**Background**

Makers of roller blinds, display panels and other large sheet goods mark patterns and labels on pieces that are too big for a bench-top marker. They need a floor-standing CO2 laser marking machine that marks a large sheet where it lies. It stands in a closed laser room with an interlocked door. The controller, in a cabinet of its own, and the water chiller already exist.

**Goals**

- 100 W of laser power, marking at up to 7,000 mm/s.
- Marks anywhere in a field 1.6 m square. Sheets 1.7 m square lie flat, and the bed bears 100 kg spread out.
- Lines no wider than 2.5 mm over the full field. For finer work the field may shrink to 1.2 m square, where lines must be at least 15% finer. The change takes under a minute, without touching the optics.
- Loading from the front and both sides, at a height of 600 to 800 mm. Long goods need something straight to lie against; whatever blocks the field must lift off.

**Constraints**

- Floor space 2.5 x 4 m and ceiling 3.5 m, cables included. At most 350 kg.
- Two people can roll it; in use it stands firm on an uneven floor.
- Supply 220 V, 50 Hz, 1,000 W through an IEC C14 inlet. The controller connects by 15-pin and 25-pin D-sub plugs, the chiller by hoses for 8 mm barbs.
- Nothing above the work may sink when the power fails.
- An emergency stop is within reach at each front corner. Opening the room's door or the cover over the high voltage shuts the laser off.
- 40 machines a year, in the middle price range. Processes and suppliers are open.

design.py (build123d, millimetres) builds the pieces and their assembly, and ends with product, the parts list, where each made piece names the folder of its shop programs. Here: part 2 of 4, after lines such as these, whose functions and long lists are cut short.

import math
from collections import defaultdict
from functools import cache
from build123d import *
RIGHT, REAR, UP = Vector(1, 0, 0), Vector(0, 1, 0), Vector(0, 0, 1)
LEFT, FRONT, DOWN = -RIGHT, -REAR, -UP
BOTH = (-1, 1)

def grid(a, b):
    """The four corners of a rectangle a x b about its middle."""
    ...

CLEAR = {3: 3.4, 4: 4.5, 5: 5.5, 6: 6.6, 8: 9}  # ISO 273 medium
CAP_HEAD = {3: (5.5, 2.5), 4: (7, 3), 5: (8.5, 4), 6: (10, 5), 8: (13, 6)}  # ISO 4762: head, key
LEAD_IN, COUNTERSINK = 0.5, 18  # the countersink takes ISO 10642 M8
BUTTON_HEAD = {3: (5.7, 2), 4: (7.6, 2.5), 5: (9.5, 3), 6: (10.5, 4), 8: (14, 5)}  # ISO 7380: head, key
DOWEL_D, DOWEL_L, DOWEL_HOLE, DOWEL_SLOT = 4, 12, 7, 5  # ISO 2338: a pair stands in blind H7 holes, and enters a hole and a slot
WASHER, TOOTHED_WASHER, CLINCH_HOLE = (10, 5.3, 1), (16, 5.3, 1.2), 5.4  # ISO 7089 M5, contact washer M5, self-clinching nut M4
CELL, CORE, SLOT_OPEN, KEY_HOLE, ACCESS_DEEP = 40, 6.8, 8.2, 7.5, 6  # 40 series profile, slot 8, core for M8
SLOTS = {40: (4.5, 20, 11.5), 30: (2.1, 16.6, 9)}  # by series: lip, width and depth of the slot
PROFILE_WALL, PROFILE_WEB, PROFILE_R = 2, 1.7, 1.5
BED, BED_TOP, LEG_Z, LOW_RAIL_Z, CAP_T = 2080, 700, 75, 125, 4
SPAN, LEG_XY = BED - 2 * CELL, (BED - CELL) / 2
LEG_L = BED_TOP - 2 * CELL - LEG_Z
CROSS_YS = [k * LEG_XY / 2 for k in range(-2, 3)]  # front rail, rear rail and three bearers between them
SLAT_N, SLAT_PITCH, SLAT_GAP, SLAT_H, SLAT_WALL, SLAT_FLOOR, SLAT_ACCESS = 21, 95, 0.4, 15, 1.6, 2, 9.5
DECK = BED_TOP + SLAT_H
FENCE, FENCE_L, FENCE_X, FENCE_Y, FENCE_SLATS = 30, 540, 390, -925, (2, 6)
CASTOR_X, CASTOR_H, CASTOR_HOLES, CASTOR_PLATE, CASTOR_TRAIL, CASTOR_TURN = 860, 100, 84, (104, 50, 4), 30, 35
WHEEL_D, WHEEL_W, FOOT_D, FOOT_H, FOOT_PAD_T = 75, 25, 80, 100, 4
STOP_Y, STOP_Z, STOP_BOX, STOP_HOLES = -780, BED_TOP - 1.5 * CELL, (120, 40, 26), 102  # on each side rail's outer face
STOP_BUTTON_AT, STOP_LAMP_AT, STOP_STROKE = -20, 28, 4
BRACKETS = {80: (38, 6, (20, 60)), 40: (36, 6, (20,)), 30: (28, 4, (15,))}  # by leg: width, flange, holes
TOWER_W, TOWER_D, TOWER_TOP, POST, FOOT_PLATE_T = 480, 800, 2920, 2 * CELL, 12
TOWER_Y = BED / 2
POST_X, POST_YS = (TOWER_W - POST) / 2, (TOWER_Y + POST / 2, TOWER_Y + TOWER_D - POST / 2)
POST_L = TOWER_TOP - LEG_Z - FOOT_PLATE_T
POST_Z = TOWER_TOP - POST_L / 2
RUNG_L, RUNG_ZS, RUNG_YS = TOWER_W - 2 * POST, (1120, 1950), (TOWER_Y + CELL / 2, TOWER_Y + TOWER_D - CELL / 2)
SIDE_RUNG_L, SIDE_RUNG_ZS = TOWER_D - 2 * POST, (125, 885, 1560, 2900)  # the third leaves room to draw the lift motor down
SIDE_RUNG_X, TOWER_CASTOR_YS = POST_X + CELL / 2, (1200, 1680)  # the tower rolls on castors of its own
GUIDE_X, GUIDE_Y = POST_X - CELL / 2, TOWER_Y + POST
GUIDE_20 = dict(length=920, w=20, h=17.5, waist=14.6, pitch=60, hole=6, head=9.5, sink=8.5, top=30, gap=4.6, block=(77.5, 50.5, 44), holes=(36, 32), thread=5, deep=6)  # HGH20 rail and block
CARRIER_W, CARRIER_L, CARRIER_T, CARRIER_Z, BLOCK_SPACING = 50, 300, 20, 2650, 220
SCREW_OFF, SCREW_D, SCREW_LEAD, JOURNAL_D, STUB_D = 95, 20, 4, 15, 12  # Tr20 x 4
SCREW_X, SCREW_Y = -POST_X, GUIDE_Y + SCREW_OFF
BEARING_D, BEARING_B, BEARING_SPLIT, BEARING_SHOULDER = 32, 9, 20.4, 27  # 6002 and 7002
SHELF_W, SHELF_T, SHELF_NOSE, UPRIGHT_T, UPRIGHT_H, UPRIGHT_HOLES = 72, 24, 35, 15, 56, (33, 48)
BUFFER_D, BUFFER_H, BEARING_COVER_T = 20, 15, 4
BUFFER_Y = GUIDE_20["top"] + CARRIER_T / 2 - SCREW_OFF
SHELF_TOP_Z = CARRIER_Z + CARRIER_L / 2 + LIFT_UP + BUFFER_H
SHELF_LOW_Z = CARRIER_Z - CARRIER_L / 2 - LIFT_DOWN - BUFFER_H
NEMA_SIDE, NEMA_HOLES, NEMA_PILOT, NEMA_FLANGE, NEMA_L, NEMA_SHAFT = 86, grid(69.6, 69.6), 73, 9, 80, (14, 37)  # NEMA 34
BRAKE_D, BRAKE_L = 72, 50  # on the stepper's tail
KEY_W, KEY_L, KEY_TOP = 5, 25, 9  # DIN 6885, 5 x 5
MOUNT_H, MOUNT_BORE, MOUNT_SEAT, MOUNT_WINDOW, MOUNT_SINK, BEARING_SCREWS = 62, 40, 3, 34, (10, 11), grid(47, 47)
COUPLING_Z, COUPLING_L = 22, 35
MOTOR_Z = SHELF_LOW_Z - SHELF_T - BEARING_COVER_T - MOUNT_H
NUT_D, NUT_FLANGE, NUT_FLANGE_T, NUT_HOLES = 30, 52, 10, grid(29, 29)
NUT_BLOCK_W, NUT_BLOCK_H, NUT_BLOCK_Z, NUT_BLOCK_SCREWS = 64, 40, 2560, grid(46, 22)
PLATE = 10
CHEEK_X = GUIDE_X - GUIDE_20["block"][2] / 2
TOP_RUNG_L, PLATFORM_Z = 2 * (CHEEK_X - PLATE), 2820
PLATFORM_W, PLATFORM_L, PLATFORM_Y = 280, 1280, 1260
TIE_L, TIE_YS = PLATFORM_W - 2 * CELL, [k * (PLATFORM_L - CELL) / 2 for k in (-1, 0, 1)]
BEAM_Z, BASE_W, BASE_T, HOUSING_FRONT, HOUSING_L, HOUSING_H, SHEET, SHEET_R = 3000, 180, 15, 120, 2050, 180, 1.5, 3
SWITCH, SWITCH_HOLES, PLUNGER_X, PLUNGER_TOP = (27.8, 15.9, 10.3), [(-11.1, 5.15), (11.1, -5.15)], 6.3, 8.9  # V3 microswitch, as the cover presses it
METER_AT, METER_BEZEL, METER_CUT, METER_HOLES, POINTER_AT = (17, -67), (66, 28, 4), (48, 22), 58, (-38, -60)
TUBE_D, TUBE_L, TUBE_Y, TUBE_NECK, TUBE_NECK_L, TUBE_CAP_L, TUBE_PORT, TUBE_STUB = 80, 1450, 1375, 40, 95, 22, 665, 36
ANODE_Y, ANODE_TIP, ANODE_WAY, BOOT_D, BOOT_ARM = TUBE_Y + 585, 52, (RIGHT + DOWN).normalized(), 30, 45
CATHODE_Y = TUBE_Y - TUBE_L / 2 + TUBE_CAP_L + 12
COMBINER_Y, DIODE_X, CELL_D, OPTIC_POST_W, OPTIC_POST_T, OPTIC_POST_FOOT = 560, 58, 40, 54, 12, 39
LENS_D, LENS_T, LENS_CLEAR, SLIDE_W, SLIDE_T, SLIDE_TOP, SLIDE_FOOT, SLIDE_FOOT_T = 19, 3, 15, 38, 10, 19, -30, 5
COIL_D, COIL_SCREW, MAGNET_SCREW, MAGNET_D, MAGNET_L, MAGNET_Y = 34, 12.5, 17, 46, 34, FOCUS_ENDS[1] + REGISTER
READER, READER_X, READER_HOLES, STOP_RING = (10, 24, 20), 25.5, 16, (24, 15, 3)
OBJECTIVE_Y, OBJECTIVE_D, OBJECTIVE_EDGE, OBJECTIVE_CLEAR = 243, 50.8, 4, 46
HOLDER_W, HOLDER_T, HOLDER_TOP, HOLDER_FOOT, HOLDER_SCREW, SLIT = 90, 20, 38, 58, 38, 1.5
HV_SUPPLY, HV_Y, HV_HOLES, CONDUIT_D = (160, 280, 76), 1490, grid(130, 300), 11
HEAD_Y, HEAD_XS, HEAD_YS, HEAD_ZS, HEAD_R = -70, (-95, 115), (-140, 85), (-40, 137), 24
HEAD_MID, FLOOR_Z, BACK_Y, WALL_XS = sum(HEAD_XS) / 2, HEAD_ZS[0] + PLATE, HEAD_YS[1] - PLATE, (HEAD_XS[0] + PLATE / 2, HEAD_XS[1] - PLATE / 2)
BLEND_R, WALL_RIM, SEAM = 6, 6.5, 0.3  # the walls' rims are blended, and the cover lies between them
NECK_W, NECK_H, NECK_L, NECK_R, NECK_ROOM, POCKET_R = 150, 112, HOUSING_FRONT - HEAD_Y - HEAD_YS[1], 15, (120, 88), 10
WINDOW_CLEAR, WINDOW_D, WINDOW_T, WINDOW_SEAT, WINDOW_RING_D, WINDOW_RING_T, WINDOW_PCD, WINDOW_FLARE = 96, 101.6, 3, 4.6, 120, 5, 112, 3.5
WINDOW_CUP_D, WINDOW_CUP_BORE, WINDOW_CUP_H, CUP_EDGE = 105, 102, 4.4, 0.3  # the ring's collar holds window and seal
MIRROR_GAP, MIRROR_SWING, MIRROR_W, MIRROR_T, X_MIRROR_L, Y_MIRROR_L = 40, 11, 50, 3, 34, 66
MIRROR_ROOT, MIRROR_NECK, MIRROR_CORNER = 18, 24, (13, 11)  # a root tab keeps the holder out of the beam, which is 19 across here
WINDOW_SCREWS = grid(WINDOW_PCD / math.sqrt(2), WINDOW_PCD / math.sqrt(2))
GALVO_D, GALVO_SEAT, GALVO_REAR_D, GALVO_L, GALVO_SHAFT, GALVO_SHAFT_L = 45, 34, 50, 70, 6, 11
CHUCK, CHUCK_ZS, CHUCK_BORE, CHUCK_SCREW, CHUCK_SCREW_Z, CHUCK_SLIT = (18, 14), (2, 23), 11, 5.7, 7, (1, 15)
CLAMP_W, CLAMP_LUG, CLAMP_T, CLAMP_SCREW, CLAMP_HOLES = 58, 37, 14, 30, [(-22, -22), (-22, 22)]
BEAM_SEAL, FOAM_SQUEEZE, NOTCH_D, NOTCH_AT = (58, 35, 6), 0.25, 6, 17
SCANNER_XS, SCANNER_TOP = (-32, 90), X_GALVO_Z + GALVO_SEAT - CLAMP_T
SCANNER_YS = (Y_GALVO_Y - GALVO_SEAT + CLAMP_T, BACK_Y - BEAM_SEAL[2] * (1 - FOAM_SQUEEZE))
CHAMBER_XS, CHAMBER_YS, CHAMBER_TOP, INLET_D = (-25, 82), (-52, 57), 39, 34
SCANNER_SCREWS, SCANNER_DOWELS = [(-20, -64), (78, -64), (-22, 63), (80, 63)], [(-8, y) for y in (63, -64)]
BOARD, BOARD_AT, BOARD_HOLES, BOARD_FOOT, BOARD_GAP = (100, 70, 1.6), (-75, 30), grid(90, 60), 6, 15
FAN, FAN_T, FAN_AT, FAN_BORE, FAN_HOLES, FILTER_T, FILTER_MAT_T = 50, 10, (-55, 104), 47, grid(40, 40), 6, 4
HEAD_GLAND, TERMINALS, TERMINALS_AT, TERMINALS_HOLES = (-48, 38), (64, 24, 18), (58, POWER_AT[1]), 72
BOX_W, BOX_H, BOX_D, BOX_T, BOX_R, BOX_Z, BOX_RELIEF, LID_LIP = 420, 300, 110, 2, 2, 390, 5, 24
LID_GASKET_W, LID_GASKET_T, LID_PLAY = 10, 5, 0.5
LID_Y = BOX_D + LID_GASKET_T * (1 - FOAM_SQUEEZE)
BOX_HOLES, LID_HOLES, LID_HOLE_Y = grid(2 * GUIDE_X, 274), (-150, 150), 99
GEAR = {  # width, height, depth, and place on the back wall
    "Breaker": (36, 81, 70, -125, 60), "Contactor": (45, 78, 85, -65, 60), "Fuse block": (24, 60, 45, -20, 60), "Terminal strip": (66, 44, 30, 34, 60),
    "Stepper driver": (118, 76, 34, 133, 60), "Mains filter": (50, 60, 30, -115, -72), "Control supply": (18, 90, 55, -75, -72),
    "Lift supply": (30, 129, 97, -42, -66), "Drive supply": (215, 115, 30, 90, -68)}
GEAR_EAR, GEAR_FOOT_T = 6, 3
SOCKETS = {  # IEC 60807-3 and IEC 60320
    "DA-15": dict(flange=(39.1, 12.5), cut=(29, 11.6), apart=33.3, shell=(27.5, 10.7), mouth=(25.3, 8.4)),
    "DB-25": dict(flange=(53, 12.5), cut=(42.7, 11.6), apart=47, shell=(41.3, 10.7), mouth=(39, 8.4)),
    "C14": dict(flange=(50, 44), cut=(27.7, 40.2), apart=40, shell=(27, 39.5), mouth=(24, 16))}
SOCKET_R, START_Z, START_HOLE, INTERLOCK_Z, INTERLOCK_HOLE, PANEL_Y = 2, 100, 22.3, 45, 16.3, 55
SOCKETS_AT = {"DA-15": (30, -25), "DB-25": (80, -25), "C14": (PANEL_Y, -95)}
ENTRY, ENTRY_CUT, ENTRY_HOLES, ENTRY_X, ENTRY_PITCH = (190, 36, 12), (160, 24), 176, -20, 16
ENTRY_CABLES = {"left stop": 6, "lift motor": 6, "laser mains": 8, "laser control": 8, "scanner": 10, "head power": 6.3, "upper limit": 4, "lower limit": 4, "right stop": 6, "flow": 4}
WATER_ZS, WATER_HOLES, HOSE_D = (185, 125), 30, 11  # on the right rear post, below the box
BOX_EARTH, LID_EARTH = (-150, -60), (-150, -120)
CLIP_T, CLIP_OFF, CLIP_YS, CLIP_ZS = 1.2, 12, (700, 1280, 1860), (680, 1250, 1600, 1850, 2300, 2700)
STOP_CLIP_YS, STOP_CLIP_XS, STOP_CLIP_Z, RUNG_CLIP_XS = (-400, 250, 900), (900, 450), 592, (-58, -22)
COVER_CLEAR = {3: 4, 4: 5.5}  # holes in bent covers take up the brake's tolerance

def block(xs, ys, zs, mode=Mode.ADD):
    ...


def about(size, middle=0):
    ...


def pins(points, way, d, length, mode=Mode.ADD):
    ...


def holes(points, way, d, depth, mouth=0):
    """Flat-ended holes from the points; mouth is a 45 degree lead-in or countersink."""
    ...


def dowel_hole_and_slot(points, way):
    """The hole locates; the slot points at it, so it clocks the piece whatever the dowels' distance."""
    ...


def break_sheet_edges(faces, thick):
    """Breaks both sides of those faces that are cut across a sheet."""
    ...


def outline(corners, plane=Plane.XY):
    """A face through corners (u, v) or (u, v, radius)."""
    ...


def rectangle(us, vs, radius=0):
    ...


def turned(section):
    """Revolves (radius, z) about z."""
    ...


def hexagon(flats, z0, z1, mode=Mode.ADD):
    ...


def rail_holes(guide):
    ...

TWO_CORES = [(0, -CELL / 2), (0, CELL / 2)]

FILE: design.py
def make_window_ring():
    with BuildPart() as ring:
        bore, seat, cup, rim = WINDOW_CLEAR / 2, WINDOW_CUP_BORE / 2, WINDOW_CUP_D / 2, WINDOW_RING_D / 2
        turned([(bore, 0), (seat, 0), (seat, CUP_EDGE - WINDOW_CUP_H), (seat + CUP_EDGE, -WINDOW_CUP_H), (cup - CUP_EDGE, -WINDOW_CUP_H), (cup, CUP_EDGE - WINDOW_CUP_H), (cup, 0),
                (rim, 0), (rim, WINDOW_RING_T - LEAD_IN), (rim - LEAD_IN, WINDOW_RING_T), (bore + WINDOW_FLARE, WINDOW_RING_T), (bore, WINDOW_RING_T - WINDOW_FLARE)])
        holes([(x, y, 0) for x, y in WINDOW_SCREWS], UP, CLEAR[3], WINDOW_RING_T)
    return ring.part


def make_scanner_block():
    with BuildPart() as scanner:  # about the X mirror's middle
        block(SCANNER_XS, SCANNER_YS, (FLOOR_Z, SCANNER_TOP))
        extrude(outline(rectangle(CHAMBER_XS, CHAMBER_YS, POCKET_R), Plane.XY.offset(FLOOR_Z)), CHAMBER_TOP - FLOOR_Z, dir=UP, mode=Mode.SUBTRACT)
        holes([(0, 0, SCANNER_TOP)], DOWN, GALVO_D, SCANNER_TOP, LEAD_IN)  # H7 seats of the two galvanometers
        holes([(MIRROR_GAP, SCANNER_YS[0], 0)], REAR, GALVO_D, -SCANNER_YS[0], LEAD_IN)
        holes([(side * NOTCH_AT, -side * NOTCH_AT, SCANNER_TOP) for side in BOTH], DOWN, NOTCH_D, SCANNER_TOP)  # the mirrors go in through these notches
        holes([(MIRROR_GAP + side * NOTCH_AT, SCANNER_YS[0], -side * NOTCH_AT) for side in BOTH], REAR, NOTCH_D, -SCANNER_YS[0])
        holes([(0, SCANNER_YS[1], 0)], FRONT, INLET_D, SCANNER_YS[1])
        holes([(x, y, SCANNER_TOP) for x, y in CLAMP_HOLES], DOWN, 4, 14)
        holes([(MIRROR_GAP + x, SCANNER_YS[0], z) for x, z in CLAMP_HOLES], REAR, 4, 14)
        holes([(x, y, FLOOR_Z) for x, y in SCANNER_SCREWS], UP, 5, 13)
        dowel_hole_and_slot([(x, y, FLOOR_Z) for x, y in SCANNER_DOWELS], UP)
    return scanner.part


def galvo_clamp_outline():
    return outline(rectangle((-CLAMP_W / 2, CLAMP_LUG), about(CLAMP_W), 3))


def make_galvo_clamp():
    with BuildPart() as clamp:
        extrude(galvo_clamp_outline(), CLAMP_T, dir=UP)
        holes([(0, 0, CLAMP_T)], DOWN, GALVO_D, CLAMP_T, LEAD_IN)
        holes([(x, y, 0) for x, y in CLAMP_HOLES], UP, CLEAR[4], CLAMP_T)
        holes([(CLAMP_SCREW, 0, CLAMP_T / 2)], REAR, CLEAR[4], CLAMP_W / 2)
        holes([(CLAMP_SCREW, 0, CLAMP_T / 2)], FRONT, 4, 14)
        block((0, CLAMP_LUG), about(SLIT), (0, CLAMP_T), Mode.SUBTRACT)
    return clamp.part


def make_mirror_holder():
    with BuildPart() as holder:  # a split clamp, balanced by two opposed screws; from the galvanometer's face
        (wide, thick), (low, top), (slit, slit_end) = CHUCK, CHUCK_ZS, CHUCK_SLIT
        block(about(wide), about(thick), CHUCK_ZS)
        holes([(0, 0, low)], UP, GALVO_SHAFT, CHUCK_BORE, LEAD_IN)
        with Locations((0, 0, low + CHUCK_BORE)):
            Cone(GALVO_SHAFT / 2, 0, 1.06, align=(Align.CENTER, Align.CENTER, Align.MIN), mode=Mode.SUBTRACT)  # the drill's point
        for side in BOTH:
            holes([(side * CHUCK_SCREW, 0, CHUCK_SCREW_Z)], REAR * side, CLEAR[3], thick)
            holes([(side * CHUCK_SCREW, 0, CHUCK_SCREW_Z)], FRONT * side, 3, thick)
        block(about(wide), about(slit), (low, slit_end), Mode.SUBTRACT)
        block(about(MIRROR_T + 0.2), about(thick), (MIRROR_ROOT, top), Mode.SUBTRACT)
    return holder.part


def make_servo_board():
    with BuildPart() as board:
        with BuildSketch():
            Rectangle(*BOARD[:2])
            with Locations(BOARD_HOLES):
                Circle(1.6, mode=Mode.SUBTRACT)
        extrude(amount=BOARD[2])
    return board.part


# ---- Junction box ----

def gear_screws(name):
    _, high, _, x, z = GEAR[name]
    return [(x, z + end * (high / 2 + GEAR_EAR)) for end in BOTH]


def channel(wide, deep):
    """Section of a bent channel of the box's sheet: its back on v = 0, its legs toward +v."""
    out, inner, t = wide / 2, wide / 2 - BOX_T, BOX_T
    return [(-out, deep), (-out, 0, BOX_R + t), (out, 0, BOX_R + t), (out, deep), (inner, deep), (inner, t, BOX_R), (-inner, t, BOX_R), (-inner, deep)]


def bent_tray(wide, high, deep):
    """Four flanges, relieved at their bends, that meet edge to edge at the corners."""
    extrude(outline(channel(wide, deep)), high / 2 - BOX_RELIEF, both=True)
    extrude(outline(channel(high, deep), Plane.ZY), wide / 2 - BOX_RELIEF, both=True)
    for side in BOTH:
        block((side * wide / 2, side * (wide / 2 - BOX_T)), (BOX_RELIEF, deep), about(high - 2 * (BOX_T + SEAM)))
        block(about(wide - BOX_T), (BOX_RELIEF, deep), (side * high / 2, side * (high / 2 - BOX_T)))


def make_junction_box(brushed=True):
    with BuildPart() as tray:  # from the middle of its back; its corners are welded shut
        bent_tray(BOX_W, BOX_H, BOX_D)
        if brushed:
            break_sheet_edges(tray.faces().group_by(Axis.Y)[-1], BOX_T)
        holes([(x, 0, z) for x, z in BOX_HOLES], REAR, CLEAR[6], BOX_T)
        holes([(x, 0, z) for name in GEAR for x, z in gear_screws(name)], REAR, CLINCH_HOLE, BOX_T)
        holes([(BOX_EARTH[0], 0, BOX_EARTH[1])], REAR, CLEAR[5], BOX_T)
        with BuildSketch(Plane.YZ.offset(-BOX_W / 2)):
            for name, socket in SOCKETS.items():  # D-sub DA-15 and DB-25, IEC 60320 C14
                with Locations(Pos(*SOCKETS_AT[name]) * Rot(0, 0, 90)):
                    RectangleRounded(*socket["cut"], SOCKET_R)
                    if name == "C14":
                        with GridLocations(socket["apart"], 1, 2, 1):
                            Circle(CLEAR[3] / 2)
                    else:
                        SlotCenterToCenter(socket["apart"], CLEAR[3])
            for z, d in ((START_Z, START_HOLE), (INTERLOCK_Z, INTERLOCK_HOLE)):
                with Locations((PANEL_Y, z)):
                    Circle(d / 2)
        extrude(amount=BOX_T, mode=Mode.SUBTRACT)
        block(about(ENTRY_CUT[0], ENTRY_X), about(ENTRY_CUT[1], PANEL_Y), (BOX_H / 2 - BOX_T, BOX_H / 2), Mode.SUBTRACT)
        holes([(ENTRY_X + end * ENTRY_HOLES / 2, PANEL_Y, BOX_H / 2) for end in BOTH], DOWN, CLINCH_HOLE, BOX_T)
        for end in BOTH:
            holes([(x, LID_HOLE_Y, end * BOX_H / 2) for x in LID_HOLES], DOWN * end, CLINCH_HOLE, BOX_T)
    return tray.part


def make_box_lid(brushed=True):
    with BuildPart() as lid:  # from the middle of its face
        bent_tray(BOX_W + 2 * (BOX_T + LID_PLAY), BOX_H + 2 * BOX_T, LID_LIP)
        if brushed:
            break_sheet_edges(lid.faces().filter_by_position(Axis.Y, 2 * BOX_RELIEF, LID_LIP + 1), BOX_T)
        holes([(x, LID_Y + BOX_T - LID_HOLE_Y, BOX_H) for x in LID_HOLES], DOWN, COVER_CLEAR[4], 2 * BOX_H)
        holes([(-LID_EARTH[0], 0, LID_EARTH[1])], REAR, CLEAR[5], BOX_T)
    return lid.part


# ---- Bought: fasteners and frame fittings ----

def make_screw(kind, d, length):
    head, key = (BUTTON_HEAD if kind == "Button screw" else CAP_HEAD)[d]
    tip = [(0, -length), (d / 2 - 0.4, -length), (d / 2, 0.4 - length)]
    with BuildPart() as screw:
        if kind == "Cap screw":
            turned(tip + [(d / 2, 0), (head / 2, 0), (head / 2, 0.9 * d), (0.45 * head, d), (0, d)])
            hexagon(key, 0.45 * d, d, Mode.SUBTRACT)
        elif kind == "Button screw":
            turned(tip + [(d / 2, 0), (head / 2, 0), (head / 2, 0.1 * d), (0.4 * d, 0.55 * d), (0, 0.55 * d)])
            hexagon(key, 0.2 * d, d, Mode.SUBTRACT)
        elif kind == "Countersunk screw":
            turned(tip + [(d / 2, -0.62 * d), (1.12 * d, 0), (0, 0)])
            hexagon(key - 1, -0.44 * d, 0, Mode.SUBTRACT)
        else:
            turned(tip + [(d / 2, 0), (0, 0)])
            hexagon(d / 2, -0.39 * length, 0, Mode.SUBTRACT)
    return screw.part


HAMMER = {40: (19, 5, 2.5, 2.2), 30: (16, 4.2, 1.8, 1.6)}  # by series: length, thickness, bevel, neck


def make_hammer_nut(series, d):
    (long, thick, bevel, neck), wide, r = HAMMER[series], 7.8, 3.5
    with BuildPart() as nut:
        extrude(outline([(-long / 2, 0), (-long / 2, bevel - thick), (bevel - long / 2, -thick), (long / 2 - bevel, -thick), (long / 2, bevel - thick), (long / 2, 0)], Plane.YZ), wide / 2, both=True)
        for across, way, high, mode in ((long, DOWN, thick, Mode.INTERSECT), (wide, UP, neck, Mode.ADD)):  # two round corners let it turn a quarter
            extrude(outline([(-wide / 2, -across / 2, r), (wide / 2, -across / 2), (wide / 2, across / 2, r), (-wide / 2, across / 2)]), high, dir=way, mode=mode)
        holes([(0, 0, neck)], DOWN, d, neck + thick)
    return nut.part


def make_nut(d, flats, high):
    with BuildPart() as nut:
        hexagon(flats, 0, high)
        holes([(0, 0, 0)], UP, d, high)
    return nut.part


def make_clinch_nut():
    with BuildPart() as nut:
        turned([(2, -0.9), (CLINCH_HOLE / 2, -0.9), (CLINCH_HOLE / 2, 0), (3.95, 0), (3.95, 2), (2, 2)])
    return nut.part


def make_cable_clip(d):
    with BuildPart() as clip:
        block(about(12), (-6, CLIP_OFF), (0, CLIP_T))
        pins([(-6, CLIP_OFF, CLIP_T + d / 2)], RIGHT, d + 1.6, 12)
        holes([(-6, CLIP_OFF, CLIP_T + d / 2)], RIGHT, d - 0.2, 12)
        holes([(0, 0, 0)], UP, WASHER[1], CLIP_T)
    return clip.part


def make_hose_clip():
    return make_ring(HOSE_D + 1.6, 8.95, 8)  # drawn with the hose's wall under it, tight on the barb of 9


def make_dowel():
    with BuildPart() as dowel:
        pins([(0, 0, 0)], UP, DOWEL_D, DOWEL_L)
        chamfer(dowel.edges().filter_by(GeomType.CIRCLE), 0.4)
    return dowel.part


def make_standoff(high):
    with BuildPart() as standoff:
        hexagon(5, 0, high)
        pins([(0, 0, 0)], DOWN, 3, 6)
        holes([(0, 0, high)], DOWN, 3, min(high - 0.8, 8))
    return standoff.part


def make_disc(d, high):
    with BuildPart() as disc:
        pins([(0, 0, 0)], UP, d, high)
    return disc.part


def make_ring(outer, bore, high):
    with BuildPart() as ring:
        pins([(0, 0, 0)], UP, outer, high)
        holes([(0, 0, 0)], UP, bore, high)
    return ring.part


def make_corner_bracket(leg):
    wide, flange, places = BRACKETS[leg]
    with BuildPart() as bracket:
        extrude(outline([(0, 0), (leg, 0), (leg, flange), (flange, leg), (0, leg)], Plane.XZ), wide / 2, both=True)
        block((flange, leg), about(wide - 7), (flange, leg), Mode.SUBTRACT)
        holes([(p, 0, 0) for p in places], UP, CLEAR[6], flange)
        holes([(0, 0, p) for p in places], RIGHT, CLEAR[6], flange)
    return bracket.part


def make_end_cap():
    with BuildPart() as cap:
        with BuildSketch():
            RectangleRounded(CELL, 2 * CELL, PROFILE_R)
        extrude(amount=CAP_T)
        pins([(x, y, 0) for x, y in TWO_CORES], DOWN, CORE + 0.04, 8)  # the pegs' barbed ribs are drawn pressed flat
    return cap.part


def make_levelling_foot():
    with BuildPart() as foot:
        turned([(0, FOOT_PAD_T), (FOOT_D / 2, FOOT_PAD_T), (FOOT_D / 2, 8), (FOOT_D / 2 - 8, 14), (12, 21), (6, 25), (6, FOOT_H), (0, FOOT_H)])
        hexagon(17, 25, 32)
    return foot.part


AXLE = (CASTOR_TRAIL, WHEEL_D / 2 - CASTOR_H)


def make_castor_plate():
    with BuildPart() as plate:
        with BuildSketch():
            RectangleRounded(*CASTOR_PLATE[:2], 8)
            with GridLocations(CASTOR_HOLES, 1, 2, 1):
                Circle(CLEAR[6] / 2, mode=Mode.SUBTRACT)
        extrude(amount=-CASTOR_PLATE[2])
        pins([(0, 0, 0)], DOWN, 46, 13)  # swivel race
    return plate.part


def make_castor_fork():
    with BuildPart() as fork:
        extrude(outline([(-24, -13), (-22, -24), (AXLE[0] - 6, AXLE[1] - 10, 8), (AXLE[0] + 12, AXLE[1] - 10, 8), (AXLE[0] + 4, -13)], Plane.XZ), WHEEL_W / 2 + 4.5, both=True)
        block(about(120), about(WHEEL_W + 4), (-16, -CASTOR_H), Mode.SUBTRACT)
        pins([(AXLE[0], -WHEEL_W / 2 - 7, AXLE[1])], REAR, 8, WHEEL_W + 14)
    return fork.part


def make_castor_wheel():
    with BuildPart() as wheel:
        half = [(4.03, WHEEL_W / 2 + 1.9), (9, WHEEL_W / 2 + 1.9), (10, 7), (27, 7), (28, WHEEL_W / 2), (WHEEL_D / 2, WHEEL_W / 2, 5)]
        turned(half + [(p[0], -p[1], *p[2:]) for p in half[::-1]])
    return wheel.part


# ---- Bought: guides and lift drive ----

def rail_section(guide, play):
    w, n, h = guide["w"] / 2 + play, guide["waist"] / 2 + play, guide["h"]
    half = [(w, -play), (w, h * 0.45), (n, h * 0.58), (n, h * 0.68), (w, h * 0.8), (w, h * 0.95 + play), (w - h * 0.05, h + play)]
    return outline(half + [(-u, v) for u, v in half[::-1]], Plane.YZ)


def make_guide_rail(guide):
    with BuildPart() as rail:
        extrude(rail_section(guide, 0), guide["length"] / 2, both=True)
        with Locations([(x, 0, guide["h"]) for x in rail_holes(guide)]):
            CounterBoreHole(guide["hole"] / 2, guide["head"] / 2, guide["sink"])
    return rail.part


def make_guide_block(guide):
    over_caps, steel, wide = guide["block"]
    with BuildPart() as carriage:
        block(about(steel), about(wide), (guide["gap"], guide["top"]))
        block(about(over_caps), about(wide - 1), (guide["gap"], guide["top"] - 0.8))  # end caps with wipers
        extrude(rail_section(guide, 0.1), over_caps, both=True, mode=Mode.SUBTRACT)
        holes([(x, y, guide["top"]) for x, y in grid(*guide["holes"])], DOWN, guide["thread"], guide["deep"])
    return carriage.part


FLOAT = 0.5  # the lower bearing's play each way
FLOATING_Z = SHELF_LOW_Z - SHELF_T + BEARING_B - FLOAT
THRUST_Z = SHELF_TOP_Z + SHELF_T - 2 * BEARING_B
THREAD_L = THRUST_Z - FLOATING_Z - BEARING_B


def make_lead_screw():
    with BuildPart() as screw:  # from the thread's lower end
        pins([(0, 0, 0)], UP, SCREW_D, THREAD_L)
        pins([(0, 0, -BEARING_B - 2)], UP, JOURNAL_D, THREAD_L + 3 * BEARING_B + 18)
        pins([(0, 0, -BEARING_B)], UP, JOURNAL_D + 0.01, THREAD_L + 3 * BEARING_B - 1)  # k6 seats
        pins([(0, 0, 0)], DOWN, STUB_D, FLOATING_Z + BEARING_B - MOTOR_Z - NEMA_SHAFT[1] - 4)
    return screw.part


def make_lead_screw_nut():
    with BuildPart() as nut:
        pins([(0, 0, 0)], UP, NUT_D - 0.04, 34)
        pins([(0, 0, 0)], DOWN, NUT_FLANGE, NUT_FLANGE_T)
        holes([(0, 0, -NUT_FLANGE_T)], UP, SCREW_D + 0.1, 50)
        holes([(x, y, 0) for x, y in NUT_HOLES], DOWN, CLEAR[5], NUT_FLANGE_T)
    return nut.part


def make_shaft_nut():
    with BuildPart() as nut:
        pins([(0, 0, 0)], UP, 20, 5)
        hexagon(22, 5, 13)
        holes([(0, 0, 0)], UP, JOURNAL_D, 13)
    return nut.part


def make_coupling():
    with BuildPart() as coupling:
        turned([(NEMA_SHAFT[0] / 2, 0), (15, 0), (15, 12), (13, 12), (13, 23), (15, 23), (15, COUPLING_L), (STUB_D / 2, COUPLING_L), (STUB_D / 2, 17), (NEMA_SHAFT[0] / 2, 17)])
        holes([(10.5, 15, z) for z in (6, 29)], FRONT, 5, 10)  # its two clamp screws
        block((-KEY_TOP - 0.3, 0), about(KEY_W + 0.04), (0, 17), Mode.SUBTRACT)
    return coupling.part


def make_lift_motor():
    with BuildPart() as motor:
        extrude(outline(rectangle(about(NEMA_SIDE), about(NEMA_SIDE), 4)), NEMA_L, dir=DOWN)
        for x, y in NEMA_HOLES:
            block(about(17, x), about(17, y), (-NEMA_L, -NEMA_FLANGE), Mode.SUBTRACT)
        pins([(0, 0, 0)], UP, NEMA_PILOT, 2)
        pins([(0, 0, -NEMA_L)], DOWN, BRAKE_D, BRAKE_L)  # spring-applied brake, wired through the motor's socket
        block(about(16), (0, NEMA_SIDE / 2 + 8), (2 - NEMA_L, 14 - NEMA_L))  # keyed socket
        holes([(x, y, 0) for x, y in NEMA_HOLES], DOWN, 6.5, NEMA_FLANGE)
        holes([(0, 0, 2)], DOWN, NEMA_SHAFT[0] + 0.06, 42)
    return motor.part


def make_motor_shaft(d, inside, out, keyed=False):
    with BuildPart() as shaft:
        pins([(0, 0, -inside)], UP, d, inside + out)
        if keyed:
            block((-KEY_TOP, 0), about(KEY_W), (out - KEY_L, out))
    return shaft.part


def make_buffer(d, high, thread, stud):
    with BuildPart() as buffer:
        turned([(0, -stud), (thread / 2, -stud), (thread / 2, 0), (d / 2, 0), (d / 2, high, 1), (0, high)])
    return buffer.part


def make_limit_switch():
    with BuildPart() as switch:  # its sensing face looks to -x, 2 from the passing guide block
        block((-16, 12), (0, 20), about(40))
        holes([(0, 0, end * 10) for end in BOTH], REAR, CLEAR[5], 20)
    return switch.part


# ---- Bought: laser and optics ----

INLET_WAY, OUTLET_WAY = Vector(-1, -1, 0).normalized(), Vector(1, 1, 0).normalized()


def make_laser_tube():
    """Along z, its output at +z: gas reservoir, water jacket and discharge bore."""
    end, shoulder, neck, r = TUBE_L / 2 - TUBE_CAP_L, TUBE_L / 2 - TUBE_NECK_L, TUBE_NECK / 2, TUBE_D / 2
    with BuildPart() as tube:
        half = [(5, end), (neck, end), (neck, shoulder), (r, shoulder - 20, 10)]
        turned(half + [(p[0], -p[1], *p[2:]) for p in half[::-1]])
        for radii, reach in (((15, r - 2.5), shoulder - 26), ((7, 13), TUBE_PORT + 8)):
            revolve(outline(rectangle(radii, (-reach, reach)), Plane.XZ), Axis.Z, mode=Mode.SUBTRACT)
        for z, way in ((-TUBE_PORT, INLET_WAY), (TUBE_PORT, OUTLET_WAY)):
            pins([Vector(0, 0, z) + way * 15], way, 9, TUBE_STUB - 15)
            holes([Vector(0, 0, z) + way * 10], way, 6.5, TUBE_STUB)
        pins([(0, 2 - neck, TUBE_Y - CATHODE_Y)], FRONT, 3, 12)
        way = Vector(ANODE_WAY.X, ANODE_WAY.Z, 0)
        pins([Vector(0, 0, TUBE_Y - ANODE_Y) + way * (r - 2)], way, 3, ANODE_TIP - r + 2)
    return tube.part


def make_anode_boot():
    with BuildPart() as boot:  # from the tube's axis; its skirt lies on the glass, and the lead leaves along x
        turned([(0, TUBE_D / 4), (BOOT_D / 2, TUBE_D / 4), (BOOT_D / 2, ANODE_TIP + 12, 4), (0, ANODE_TIP + 12)])
        pins([(0, 0, ANODE_TIP)], RIGHT, 14, BOOT_ARM)
        holes([(-BOOT_D, 0, 0)], RIGHT, TUBE_D, 2 * BOOT_D)
        holes([(0, 0, 0)], UP, 3, ANODE_TIP + 1)
        holes([(BOOT_ARM, 0, ANODE_TIP)], LEFT, 5.2, BOOT_ARM - 2)
    return boot.part


def make_hv_supply():
    wide, long, high = HV_SUPPLY
    with BuildPart() as supply:
        block(about(wide), about(long), (0, -high))
        block(about(wide), about(long + 36), (0, -2))
        holes([(x, y, 0) for x, y in HV_HOLES], DOWN, CLEAR[5], 2)
        holes([(0, -long / 2, -high / 2)], REAR, 58, 3)  # its fan
    return supply.part


def make_optic_cell(diode):
    """A flanged cell along y, with the combiner plate or the red diode in it."""
    with BuildPart() as cell:
        pins([(0, -OPTIC_POST_T / 2, 0)], REAR, CELL_D - 0.04, OPTIC_POST_T)
        pins([(0, OPTIC_POST_T / 2, 0)], REAR, CELL_D + 4, 8 if diode else 1.5)
        holes([(0, -1, 0)], FRONT, 6 if diode else CELL_D - 4, OPTIC_POST_T)
        if not diode:
            holes([(0, 1, 0)], REAR, CELL_D - 4, OPTIC_POST_T)
    return cell.part


def make_focus_lens():
    with BuildPart() as lens:
        with BuildSketch(Plane.XZ):
            with BuildLine():
                Polyline((0, LENS_T - 0.4), (0, 0), (LENS_D / 2, 0), (LENS_D / 2, LENS_T), (LENS_D / 2 - 1, LENS_T))
                TangentArc((0, LENS_T - 0.4), (LENS_D / 2 - 1, LENS_T), tangent=(1, 0))
            make_face()
        revolve(axis=Axis.Z)
    return lens.part


def make_objective_lens():
    with BuildPart() as lens:
        with BuildSketch(Plane.XZ):
            with BuildLine():
                Polyline((0, OBJECTIVE_EDGE + 1), (0, 0), (OBJECTIVE_D / 2, 0), (OBJECTIVE_D / 2, OBJECTIVE_EDGE), (OBJECTIVE_CLEAR / 2 - 0.5, OBJECTIVE_EDGE))
                TangentArc((0, OBJECTIVE_EDGE + 1), (OBJECTIVE_CLEAR / 2 - 0.5, OBJECTIVE_EDGE), tangent=(1, 0))
            make_face()
        revolve(axis=Axis.Z)
    return lens.part


def make_focus_magnet():
    with BuildPart() as magnet:  # from its back
        turned([(7, 0), (MAGNET_D / 2, 0), (MAGNET_D / 2, MAGNET_L), (17.6, MAGNET_L), (17.6, 10), (13.9, 10), (13.9, MAGNET_L), (7, MAGNET_L)])
        holes([(side * MAGNET_SCREW, 0, 0) for side in BOTH], UP, 4, 8)
    return magnet.part


def make_focus_coil():
    with BuildPart() as coil:  # from its flange
        turned([(7.5, 0), (COIL_D / 2, 0), (COIL_D / 2, 31), (14.5, 31), (14.5, 6), (7.5, 6)])
        holes([(side * COIL_SCREW, 0, 0) for side in BOTH], UP, 3, 6)
    return coil.part


def make_read_head():
    with BuildPart() as head:
        block(about(READER[0]), about(READER[1]), (0, READER[2]))
        holes([(0, end * READER_HOLES / 2, 0) for end in BOTH], UP, CLEAR[3], READER[2])
    return head.part


def make_slab(wide, long, high, radius=0):
    with BuildPart() as slab:
        block(about(wide), about(long), (0, high))
        if radius:
            fillet(slab.edges(), radius)
    return slab.part


def make_galvo_motor():
    with BuildPart() as motor:
        seat, rear = GALVO_D / 2 - 0.015, GALVO_REAR_D / 2
        fins = [p for z in (3, 7, 11) for p in ((rear, -GALVO_SEAT - z), (rear - 3, -GALVO_SEAT - z), (rear - 3, -GALVO_SEAT - z - 2), (rear, -GALVO_SEAT - z - 2))]
        turned([(0, 0), (seat - 1, 0), (seat, -1), (seat, -GALVO_SEAT), (rear, -GALVO_SEAT), *fins, (rear, -GALVO_L, 2), (0, -GALVO_L)])
        block((0, rear + 7), about(20), (3 - GALVO_L, 15 - GALVO_L))  # keyed socket of winding and angle sensor
        holes([(0, 0, 0)], DOWN, GALVO_SHAFT + 0.04, 60)
    return motor.part


def make_scan_mirror(long):
    with BuildPart() as glass:
        (across, along), tab, edge, tip = MIRROR_CORNER, CHUCK[1] / 2, MIRROR_W / 2, MIRROR_NECK + long
        half = [(tab, MIRROR_ROOT), (tab, CHUCK_ZS[1]), (edge - across, MIRROR_NECK), (edge, MIRROR_NECK + along), (edge, tip - along), (edge - across, tip)]
        extrude(outline(half + [(-u, v) for u, v in half[::-1]], Plane.YZ), MIRROR_T / 2, both=True)
    return glass.part


def make_window_seal():
    with BuildPart() as seal:
        Torus(50, 1)  # 98 x 2, squeezed 20%
    return seal.part


def make_focus_pointer():
    with BuildPart() as pointer:  # its swivel barrel aims at the middle of the field
        pins([(0, 0, 0)], REAR, 12, 14)
        pins([(0, 0, 0)], FRONT, 20, 24)
        pins([(0, -13, 0)], Vector(MIRROR_GAP - POINTER_AT[0], HEAD_Y - HOUSING_FRONT, DECK - BEAM_Z), 12, 22)
    return pointer.part


# ---- Bought: electrics ----

def make_meter():
    with BuildPart() as meter:
        block(about(METER_BEZEL[0]), (-METER_BEZEL[2], 0), about(METER_BEZEL[1]))
        block(about(METER_CUT[0] - 1), (0, 22), about(METER_CUT[1] - 1))
        block(about(METER_CUT[0] - 4), (-METER_BEZEL[2], 1 - METER_BEZEL[2]), about(METER_CUT[1] - 4), Mode.SUBTRACT)
        holes([(side * METER_HOLES / 2, 0, 0) for side in BOTH], FRONT, CLEAR[3], METER_BEZEL[2])
    return meter.part


def make_fan():
    with BuildPart() as fan:
        extrude(outline(rectangle(about(FAN), about(FAN), 3)), FAN_T, dir=UP)
        holes([(0, 0, 0)], UP, FAN_BORE, FAN_T)
        holes([(x, y, 0) for x, y in FAN_HOLES], UP, 3.5, FAN_T)
        pins([(0, 0, 1)], UP, 25, FAN_T - 1)
        with Locations((0, 0, FAN_T - 1)), PolarLocations(18, 3, 45):
            Box(13, 2, 2)  # struts
        with Locations((0, 0, 4.2)), PolarLocations(16.8, 7):
            Box(11, 10, 0.8, rotation=(35, 0, 0))  # blades
    return fan.part


def make_filter_frame():
    with BuildPart() as frame:  # its grille snaps off for a new mat, and is drawn as one with it
        extrude(outline(rectangle(about(FAN), about(FAN), 3)), FILTER_T, dir=UP)
        holes([(0, 0, 0)], UP, FAN_BORE, FILTER_T)
        holes([(x, y, 0) for x, y in FAN_HOLES], UP, CLEAR[3], FILTER_T)
        for x in (-12, 0, 12):
            block(about(2, x), about(FAN), (FILTER_MAT_T, FILTER_T))
    return frame.part


def make_head_terminals():
    with BuildPart() as terminals:
        block(about(TERMINALS[0]), about(TERMINALS[1]), (0, TERMINALS[2]))
        block(about(TERMINALS_HOLES + 8), about(10), (0, 2))
        holes([(side * TERMINALS_HOLES / 2, 0, 0) for side in BOTH], UP, CLEAR[3], 2)
    return terminals.part


def make_cover_switch():
    long, high, thick = SWITCH
    with BuildPart() as switch:
        block(about(long), (0, thick), about(high))
        holes([(x, 0, z) for x, z in SWITCH_HOLES], REAR, 3.1, thick)
        block(about(3, PLUNGER_X), about(4.4, thick / 2), (3, high), Mode.SUBTRACT)
        for side in BOTH:
            block(about(0.8, side * 4), about(4.8, thick / 2), (-high / 2 - 8, 0))  # its two tabs
    return switch.part


def make_switch_plunger():
    with BuildPart() as plunger:
        block(about(2.9, PLUNGER_X), about(4.3, SWITCH[2] / 2), (3.8, PLUNGER_TOP))
    return plunger.part


def socket_flange(socket, behind):
    extrude(outline(rectangle(*map(about, socket["flange"]), SOCKET_R)), 1, dir=UP)
    extrude(outline(rectangle(*map(about, socket["shell"]), SOCKET_R)), behind, dir=DOWN)
    holes([(end * socket["apart"] / 2, 0, 0) for end in BOTH], UP, 3.2, 1)


def make_socket(name):
    wide, high = SOCKETS[name]["mouth"]
    with BuildPart() as socket:
        socket_flange(SOCKETS[name], 12)
        block(about(wide + 1), about(high + 1), (1, 7))
        block(about(wide), about(high), (1, 7), Mode.SUBTRACT)
    return socket.part


def make_mains_inlet():
    wide, high = SOCKETS["C14"]["mouth"]
    with BuildPart() as inlet:
        socket_flange(SOCKETS["C14"], 24)
        block(about(wide), about(high, -9.8), (-16, 1), Mode.SUBTRACT)
        block(about(19), about(13, 10.5), (-4, 1), Mode.SUBTRACT)
    return inlet.part


def make_mains_rocker():
    with BuildPart() as rocker:
        extrude(outline([(-9.45, -4), (9.45, -4), (9.45, 6), (0, 3.5), (-9.45, 3)], Plane.XZ.offset(-10.5)), 6.45, both=True)
    return rocker.part


def make_signal_plug():
    flange, mouth, apart = (SOCKETS["DA-15"][size] for size in ("flange", "mouth", "apart"))
    with BuildPart() as plug:
        block(about(flange[0]), about(15), (0, 5))
        extrude(outline([(-13, 5), (13, 5), (13, 16), (8, 26), (-8, 26), (-13, 16)], Plane.XZ), 7.5, both=True)
        block(about(mouth[0] - 0.2), about(mouth[1] - 0.2), (-5.8, 0))
        holes([(end * apart / 2, 0, 0) for end in BOTH], UP, 3.2, 5)
    return plug.part


GLANDS = {12: (15, 21, ENTRY_CABLES["head power"]), 20: (24, 28, HOSE_D)}  # by thread: flats, height, cable


def make_gland(d, ways=None):
    flats, high, cable = GLANDS[d]
    with BuildPart() as gland:
        turned([(0, -8), (d / 2, -8), (d / 2, 5.5), (0.55 * flats, 5.5), (0.55 * flats, high - 5), (0.4 * flats, high), (0, high)])
        hexagon(flats, 0, 3.5)
        holes([(x, y, high) for x, y in ways or [(0, 0)]], DOWN, 4.2 if ways else cable + 0.2, high + 8)
    return gland.part


def make_lid_gasket():
    with BuildPart() as gasket:
        with BuildSketch():
            Rectangle(BOX_W, BOX_H)
            Rectangle(BOX_W - 2 * LID_GASKET_W, BOX_H - 2 * LID_GASKET_W, mode=Mode.SUBTRACT)
        extrude(amount=LID_GASKET_T)
        fillet(gasket.faces().sort_by(Axis.Z)[0].outer_wire().edges(), BOX_R)  # as it lies in the lid's bends
    return gasket.part


def make_earth_tag():
    with BuildPart() as tag:
        pins([(0, 0, 0)], UP, 10, 1)
        block((0, 10), about(4), (0, 1))
        block((8, 18), about(5), (0, 5))
        holes([(0, 0, 0)], UP, 5.3, 1)
    return tag.part

def make_switchgear(name):
    wide, high, deep, _, _ = GEAR[name]
    with BuildPart() as unit:  # its rail clip or mounting brackets are drawn as two ears
        block(about(wide), (0, 0.6 * deep), about(high))
        block(about(wide), (0, deep), about(high - 20))  # the terminals lie on the two steps
        block(about(min(wide, 60)), (0, GEAR_FOOT_T), about(high + 4 * GEAR_EAR - 2))
        holes([(0, 0, end * (high / 2 + GEAR_EAR)) for end in BOTH], REAR, CLEAR[4], GEAR_FOOT_T)
    return unit.part


def make_stop_housing():
    long, wide, high = STOP_BOX
    with BuildPart() as housing:
        extrude(outline(rectangle(about(long), about(wide), 8)), high, dir=UP)
        pins([(long / 2, 0, high / 2)], RIGHT, 14, 30)  # M12 plug
        holes([(STOP_BUTTON_AT, 0, high)], DOWN, 22.1, 10 + STOP_STROKE)
        holes([(STOP_LAMP_AT, 0, high)], DOWN, 16, 12)
        with Locations([(end * STOP_HOLES / 2, 0, high) for end in BOTH]):
            CounterBoreHole(CLEAR[5] / 2, 5, 6)
    return housing.part


def make_stop_button():
    with BuildPart() as button:
        turned([(0, -10), (11, -10), (11, 9), (20, 14), (20, 27, 6), (0, 27)])
    return button.part


def make_emission_lamp():
    with BuildPart() as lamp:  # M16 x 1
        turned([(0, -10), (8, -10), (8, 0), (10, 0), (10, 10, 5), (0, 10)])
    return lamp.part


def make_interlock_socket():
    with BuildPart() as socket:
        turned([(0, -12), (8, -12), (8, 0), (9.5, 0), (9.5, 2.5), (8, 2.5), (8, 11.5), (6.3, 11.5), (6.3, 2), (0, 2)])
    return socket.part


def make_start_switch():
    with BuildPart() as switch:
        turned([(0, -14), (11, -14), (11, 0), (14.7, 0), (14.7, 11), (10, 11), (10, 20), (0, 20)])
        block(about(2.5), about(20), (20, 42))  # its key
    return switch.part


ENTRY_XS = {name: ENTRY_X + (k - (len(ENTRY_CABLES) - 1) / 2) * ENTRY_PITCH for k, name in enumerate(ENTRY_CABLES)}


def make_cable_entry():
    with BuildPart() as frame:
        extrude(outline(rectangle(about(ENTRY[0]), about(ENTRY[1]), 4)), ENTRY[2], dir=UP)
        holes([(end * ENTRY_HOLES / 2, 0, 0) for end in BOTH], UP, CLEAR[4], ENTRY[2])
        for name, d in ENTRY_CABLES.items():
            holes([(ENTRY_XS[name] - ENTRY_X, 0, 0)], UP, d + 0.2, ENTRY[2])
    return frame.part


def make_water_fitting():
    with BuildPart() as fitting:  # a barb at each end, two ears on the post
        block((0, 24), about(16), about(50))
        block((0, GEAR_FOOT_T), about(WATER_HOLES + 12), about(14))
        pins([(12, 0, -45)], UP, 9, 90)
        holes([(12, 0, -45)], UP, 6.5, 90)
        holes([(0, end * WATER_HOLES / 2, 0) for end in BOTH], RIGHT, CLEAR[5], GEAR_FOOT_T)
    return fitting.part


# ---- Work on the deck ----

BLIND_W, BLIND_X, BLIND_L, BLIND_RISE = 470, -315, 1930, 95


def make_blind():
    with BuildPart() as blind:  # a pale panel from its front edge, with a rail at each end
        side = [(0, 0), (BLIND_L, 0, 32), (BLIND_L, BLIND_RISE), (BLIND_L - 14, BLIND_RISE), (BLIND_L - 14, BLIND_RISE - 22), (BLIND_L - 2, BLIND_RISE - 22), (BLIND_L - 2, 2, 30), (40, 2), (40, 28, 6), (0, 28, 6)]
        extrude(outline(side, Plane.YZ), BLIND_W / 2, both=True)
    return blind.part


# ---- Where each copy goes, in the order of assembly ----

PLACES, BODIES, JOINS = defaultdict(list), defaultdict(list, frame=[]), []


def on(at, way=UP, across=None):
    """A place whose z looks along way, and whose x along across (level, if left out)."""
    level = UP.cross(way) if abs(way.Z) < 0.9 else RIGHT
    return Plane(origin=at, z_dir=way, x_dir=level if across is None else across).location


def numbers(vector):
    return [round(v, 4) + 0.0 for v in vector]


class Stage:
    """A sub-assembly with coordinates of its own: it notes each copy's place, body and step."""

    def __init__(self, name, body="frame", origin=(0, 0, 0)):
        self.name, self.body, self.origin, self.steps = name, body, Vector(origin), []

    def copy(self, piece, place, body=None):
        PLACES[piece].append(Pos(self.origin) * place)
        BODIES[body or self.body].append(name := f"{piece}-{len(PLACES[piece])}")
        return name

    def step(self, names, way=UP, travel=60, **words):
        self.steps.append({"put": names, **({"from": numbers(way.normalized()), "travel": travel} if any("put" in s for s in self.steps) else {}), **words})
        return names

    def put(self, piece, places, way=UP, travel=60, body=None):
        return self.step([self.copy(piece, p, body) for p in (places if isinstance(places, list) else [places])], way, travel)

    def take(self, other, way=UP, travel=100):
        self.steps.append({"group": other.name, "steps": other.steps})
        self.step(["@" + other.name], way, travel)

    def screws(self, d, length, points, way, kind="Cap screw", body=None, sunk=0):
        return self.put(f"{kind} M{d}x{length}", [on(p, way) for p in points], way, length + sunk + 2, body)

    def slot_nuts(self, d, points, way, along, series=CELL):
        """Hammer nuts under points on a profile's face: each drops in and turns a quarter."""
        for point in points:
            seat = Vector(point) - way * SLOTS[series][0]
            nut = self.copy(f"Hammer nut {series} M{d}", on(seat, way, along))
            self.step([nut], way, 12, turn={"at": numbers(self.origin + seat), "axis": numbers(way), "angle": 90})

    def dowels(self, points, way):
        self.put("Dowel", [on(Vector(p) - way * (DOWEL_HOLE - LEAD_IN), way) for p in points], way, 20)

    def clips(self, d, points, way, along, slot=None):
        self.slot_nuts(5, points, way, slot or along)
        self.put(f"Cable clip {d}", [on(p, way, along) for p in points], way, 20)
        self.screws(5, 10, [Vector(p) + way * CLIP_T for p in points], way, "Button screw")

    def slide_in(self, piece, place, length, cores, way, travel):
        """A cross member with button screws in its ends: their heads slide along a slot and clamp its lips."""
        member = Stage(f"{piece.lower()} {len(PLACES[piece]) + 1} with screws", self.body)
        member.put(piece, place)
        for end in BOTH:
            member.screws(8, 20, [(place * Pos(x, y, end * (length / 2 + SLOTS[CELL][0]))).position for x, y in cores], place.z_axis.direction * end, "Button screw")
        self.take(member, way, travel + CELL)

    def brace(self, leg, corners, a, b, slot_b=None, tapped_b=False):
        """Corner brackets with one leg along a and one along b, each screwed into the slot under it."""
        (_, flange, places), series = BRACKETS[leg], min(leg, CELL)
        on_a, on_b = [[Vector(c) + way * p for c in corners for p in places] for way in (a, b)]
        self.slot_nuts(6, on_a, b, a, series)
        if not tapped_b:
            self.slot_nuts(6, on_b, a, slot_b or b, series)
        self.put(f"Corner bracket {leg}", [on(c, b, a) for c in corners], a + b, 30)
        for points, way in ((on_a, b), (on_b, a)):
            self.screws(6, 16 if series == CELL else 12, [p + way * flange for p in points], way, sunk=2 * (leg - series))

    def feet(self, points):
        feet = [Stage(f"{self.name} foot {k + 1}") for k in range(len(points))]
        for foot, (x, y) in zip(feet, points):
            foot.step([foot.copy("Levelling foot", Pos(x, y, 0)), foot.copy("Foot pad", Pos(x, y, 0))])
            foot.put("Foot nut", Pos(x, y, LEG_Z - 10.8), UP, 40)
            self.take(foot, DOWN, 30)

    def castors(self, points, along):
        """In use they hang clear of the floor."""
        seats = [Vector(x, y, LOW_RAIL_Z - CELL / 2) for x, y in points]
        bolts = [at + along * side * CASTOR_HOLES / 2 for at in seats for side in BOTH]
        self.slot_nuts(6, bolts, DOWN, along)
        for at in seats:
            fork, k = Pos(at) * Rot(0, 0, CASTOR_TURN), len(PLACES["Castor fork"]) + 1
            self.step([self.copy("Castor plate", on(at, UP, along)), self.copy("Castor fork", fork, f"fork {k}"),
                       self.copy("Castor wheel", fork * on((AXLE[0], 0, AXLE[1]), REAR), f"wheel {k}")], DOWN)
        self.screws(6, 14, [p + DOWN * CASTOR_PLATE[2] for p in bolts], DOWN)


def bed_stage():
    bed, rail_z = Stage("bed"), BED_TOP - CELL
    sides = bed.put("Side rail", on((-LEG_XY, 0, rail_z), REAR))
    for y in sorted(CROSS_YS, key=abs):
        bed.slide_in("Cross rail", on((0, y, rail_z), RIGHT), SPAN, TWO_CORES, REAR if y > 0 else FRONT, BED / 2 - abs(y))
    sides = sides + bed.put("Side rail", on((LEG_XY, 0, rail_z), FRONT), REAR, BED + CELL)
    for side, rail in zip(BOTH, sides):
        for end in BOTH:
            JOINS.append([*bed.put("End cap", on((side * LEG_XY, end * (BED / 2 - CAP_T), rail_z), REAR * end), REAR * end, 15), rail, "press"])
    corners = grid(2 * LEG_XY, 2 * LEG_XY)
    bed.put("Leg", [Pos(x, y, LEG_Z + LEG_L / 2) for x, y in corners], DOWN)
    for inward in (RIGHT, LEFT, REAR, FRONT):
        bed.brace(40, [UP.cross(inward) * side * LEG_XY - inward * SPAN / 2 + UP * (LEG_Z + LEG_L) for side in BOTH], inward, DOWN)
    for outward in (RIGHT, LEFT, REAR, FRONT):
        bed.put("Lower rail", on(outward * LEG_XY + UP * LOW_RAIL_Z, UP.cross(outward)), outward)
    for inward in (RIGHT, LEFT, REAR, FRONT):
        bed.brace(80, [UP.cross(inward) * side * LEG_XY - inward * SPAN / 2 + UP * (LOW_RAIL_Z + CELL / 2) for side in BOTH], inward, UP)
    bed.castors(grid(2 * CASTOR_X, 2 * LEG_XY), RIGHT)
    bed.feet(corners)
    return bed


def deck_steps(stage):
    xs = [(k - (SLAT_N - 1) / 2) * SLAT_PITCH for k in range(SLAT_N)]
    seats = [Vector(x, end * LEG_XY, BED_TOP) for x in xs for end in BOTH]
    stage.slot_nuts(5, seats, UP, RIGHT)
    for x in xs:
        stage.put("Deck slat", on((x, 0, BED_TOP), REAR))
    stage.screws(5, 12, [p + UP * SLAT_FLOOR for p in seats], UP, sunk=SLAT_H)
    stage.put("Fence", [on((side * FENCE_X, FENCE_Y + FENCE / 2, DECK + FENCE / 2), RIGHT) for side in BOTH])
    stage.brace(30, [(side * k * SLAT_PITCH, FENCE_Y, DECK) for side in BOTH for k in FENCE_SLATS], FRONT, UP, slot_b=RIGHT)


def post_place(side, y):
    return on((side * POST_X, y, POST_Z), UP, RIGHT * side)


def guide_post_stage(side):
    """A front post with its rail, two blocks and their carrier."""
    post, x, guide = Stage("left post" if side < 0 else "right post"), side * GUIDE_X, GUIDE_20
    post.put("Post", post_place(side, POST_YS[0]))
    middle = (SHELF_TOP_Z + SHELF_LOW_Z) / 2
    seats = [Vector(x, GUIDE_Y, middle + z) for z in rail_holes(guide)]
    post.slot_nuts(5, seats, REAR, UP)
    post.put("Lift rail", on((x, GUIDE_Y, middle), REAR, UP), REAR)
    post.screws(5, 18, [p + REAR * (guide["h"] - guide["sink"]) for p in seats], REAR, sunk=guide["sink"])
    blocks = [CARRIER_Z + end * BLOCK_SPACING / 2 for end in BOTH]
    for z in blocks:
        post.put("Lift block", on((x, GUIDE_Y, z), REAR, UP), UP, TOWER_TOP - z + 50, "carriage")
    face = GUIDE_Y + guide["top"]
    post.put("Block carrier", on((x, face, CARRIER_Z), UP * side, RIGHT * side), REAR, body="carriage")
    post.screws(5, 25, [(x + u, face + CARRIER_T, z + v) for z in blocks for v, u in grid(*guide["holes"])], REAR, body="carriage")
    return post


def lift_drive_steps(post):
    """The screw hangs from two angular-contact bearings; its lower end floats, and is coupled to the stepper."""
    def axis(z):
        return Pos(SCREW_X, SCREW_Y, z)

    def square(z, pattern=BEARING_SCREWS):
        return [(SCREW_X + x, SCREW_Y + y, z) for x, y in pattern]

    def bracket(z, way):
        seats = [Vector(SCREW_X + side * CELL / 2, GUIDE_Y, z) + way * h for side in BOTH for h in UPRIGHT_HOLES]
        post.slot_nuts(6, seats, REAR, UP)
        shelf = Stage("upper bracket" if way == UP else "lower bracket")
        name = shelf.put("Screw bracket", on((SCREW_X, SCREW_Y, z), way, RIGHT * way.Z))
        shelf.put("Lift buffer", on((SCREW_X, SCREW_Y + BUFFER_Y, z), -way), -way, 15)
        post.take(shelf, way, 130)
        post.screws(6, 25, [p + REAR * UPRIGHT_T for p in seats], REAR)
        return name

    def bearing(kind, z, way):
        return post.step([post.copy(f"{kind} outer ring", axis(z)), post.copy(f"{kind} inner ring", axis(z), "lift screw")], way, 50)

    bracket(SHELF_LOW_Z, DOWN)
    screw = Stage("lead screw", "carriage")
    screw.step([screw.copy("Lead screw", axis(FLOATING_Z + BEARING_B), "lift screw"), screw.copy("Lead screw nut", axis(NUT_BLOCK_Z))])
    screw.put("Nut block", axis(NUT_BLOCK_Z), UP, 320)
    screw.screws(5, 20, square(NUT_BLOCK_Z - NUT_FLANGE_T, NUT_HOLES), DOWN)
    post.take(screw, UP, 1100)
    bracket(SHELF_TOP_Z, UP)
    for k in (0, 1):
        JOINS.append([bearing("Thrust bearing", THRUST_Z + k * BEARING_B, UP)[1], "Lead screw-1", "press"])
    post.put("Bearing cover", axis(SHELF_TOP_Z + SHELF_T))
    post.screws(5, 12, square(SHELF_TOP_Z + SHELF_T + BEARING_COVER_T), UP)
    post.put("Shaft nut", axis(SHELF_TOP_Z + SHELF_T), body="lift screw")
    JOINS.append([bearing("Floating bearing", FLOATING_Z, DOWN)[1], "Lead screw-1", "press"])
    post.put("Bearing spacer", axis(SHELF_LOW_Z - SHELF_T), DOWN)
    post.put("Bearing cover", axis(MOTOR_Z + MOUNT_H), DOWN)
    post.put("Coupling", axis(MOTOR_Z + COUPLING_Z), DOWN, body="lift screw")
    post.put("Motor mount", axis(MOTOR_Z), DOWN, 80)
    post.screws(5, 65, square(MOTOR_Z + MOUNT_SINK[1]), DOWN, sunk=MOUNT_SINK[1])
    post.step([post.copy("Lift motor", axis(MOTOR_Z)), post.copy("Lift motor shaft", axis(MOTOR_Z), "lift screw")], DOWN)
    post.screws(6, 20, square(MOTOR_Z - NEMA_FLANGE, NEMA_HOLES), DOWN, sunk=NEMA_L + BRAKE_L)
    JOINS.extend([["Coupling-1", "Lead screw-1", "clamp"], ["Coupling-1", "Lift motor shaft-1", "clamp"]])


LIMIT_X, LIMIT_ZS = POST_X + CELL / 2, (SHELF_LOW_Z + 35, SHELF_TOP_Z - 35)


def tower_stage():
    tower, left, right = Stage("tower"), guide_post_stage(-1), guide_post_stage(1)
    lift_drive_steps(left)
    seats = [Vector(LIMIT_X, GUIDE_Y, z + end * 10) for z in LIMIT_ZS for end in BOTH]
    right.slot_nuts(5, seats, REAR, UP)
    right.put("Limit switch", [Pos(LIMIT_X, GUIDE_Y, z) for z in LIMIT_ZS], RIGHT)
    right.screws(5, 30, [p + REAR * 20 for p in seats], REAR)
    tower.take(left)
    tower.put("Rung", [on((0, RUNG_YS[0], z), RIGHT) for z in RUNG_ZS], RIGHT)
    tower.take(right, RIGHT)
    for side in BOTH:
        for z in SIDE_RUNG_ZS[::-1]:
            way, travel = (UP, TOWER_TOP - z) if z > SHELF_TOP_Z else (DOWN, z - LEG_Z)
            tower.slide_in("Side rung", on((side * SIDE_RUNG_X, TOWER_Y + TOWER_D / 2, z), REAR), SIDE_RUNG_L, [(0, 0)], way, travel)
        tower.put("Post", post_place(side, POST_YS[1]), UP, POST_L + CELL)
    for side, d, top in ((-1, 6, MOTOR_Z), (1, 8, TOWER_TOP)):  # the motor's cable on the left, the two limit switches' on the right
        tower.clips(d, [(side * GUIDE_X, POST_YS[1] - POST / 2, z) for z in CLIP_ZS if z < top], FRONT, DOWN * side)
    tower.put("Rung", [on((0, RUNG_YS[1], z), RIGHT) for z in RUNG_ZS], REAR)
    for side in BOTH:
        tower.brace(80, [(side * RUNG_L / 2, y, z - CELL / 2) for y in RUNG_YS for z in RUNG_ZS], LEFT * side, DOWN)
    corners = [(side * POST_X, y) for side in BOTH for y in POST_YS]
    tower.put("Foot plate", [Pos(x, y, LEG_Z) for x, y in corners], DOWN)
    tower.screws(8, 30, [(x + u, y + v, LEG_Z) for x, y in corners for u, v in grid(CELL, CELL)], DOWN)
    tower.castors([(side * SIDE_RUNG_X, y) for side in BOTH for y in TOWER_CASTOR_YS], REAR)
    tower.feet(corners)
    return tower


def carriage_stage():
    platform, rail_x, z = Stage("platform", "carriage"), (PLATFORM_W - CELL) / 2, PLATFORM_Z + CELL
    platform.put("Platform rail", on((-rail_x, PLATFORM_Y, z), REAR))
    for y in sorted(TIE_YS, key=abs):
        platform.slide_in("Platform tie", on((0, PLATFORM_Y + y, z), RIGHT), TIE_L, TWO_CORES, REAR if y > 0 else FRONT, PLATFORM_L / 2 - abs(y))
    platform.put("Platform rail", on((rail_x, PLATFORM_Y, z), FRONT), REAR, PLATFORM_L + CELL)
    for side, d in ((-1, 10), (1, 6)):  # they carry the hanging scanner and head power cables
        platform.clips(d, [(side * rail_x, y, z + CELL) for y in CLIP_YS], UP, REAR * side)
    carriage, rung_z = Stage("carriage", "carriage"), PLATFORM_Z - CELL / 2
    carriage.put("Cheek", Pos(PLATE / 2 - CHEEK_X, TOWER_Y, PLATFORM_Z))
    carriage.put("Carriage rung", [on((0, y, rung_z), RIGHT) for y in RUNG_YS], RIGHT)
    carriage.put("Cheek", Pos(CHEEK_X - PLATE / 2, TOWER_Y, PLATFORM_Z), RIGHT)
    for side in BOTH:
        carriage.screws(8, 30, [(side * CHEEK_X, y, rung_z) for y in RUNG_YS], RIGHT * side, "Countersunk screw")
        carriage.brace(80, [(side * TOP_RUNG_L / 2, y, PLATFORM_Z - CELL) for y in RUNG_YS], LEFT * side, DOWN, tapped_b=True)
    for x, along in zip(RUNG_CLIP_XS, (REAR, FRONT)):  # they carry the laser supply's two cables
        carriage.clips(8, [(x, RUNG_YS[1], PLATFORM_Z - CELL)], DOWN, along, RIGHT)
    carriage.take(platform)
    for y, inward in zip(RUNG_YS, (REAR, FRONT)):
        carriage.brace(40, [Vector(side * rail_x, y, PLATFORM_Z) + inward * CELL / 2 for side in BOTH], inward, DOWN, slot_b=RIGHT)
    return carriage
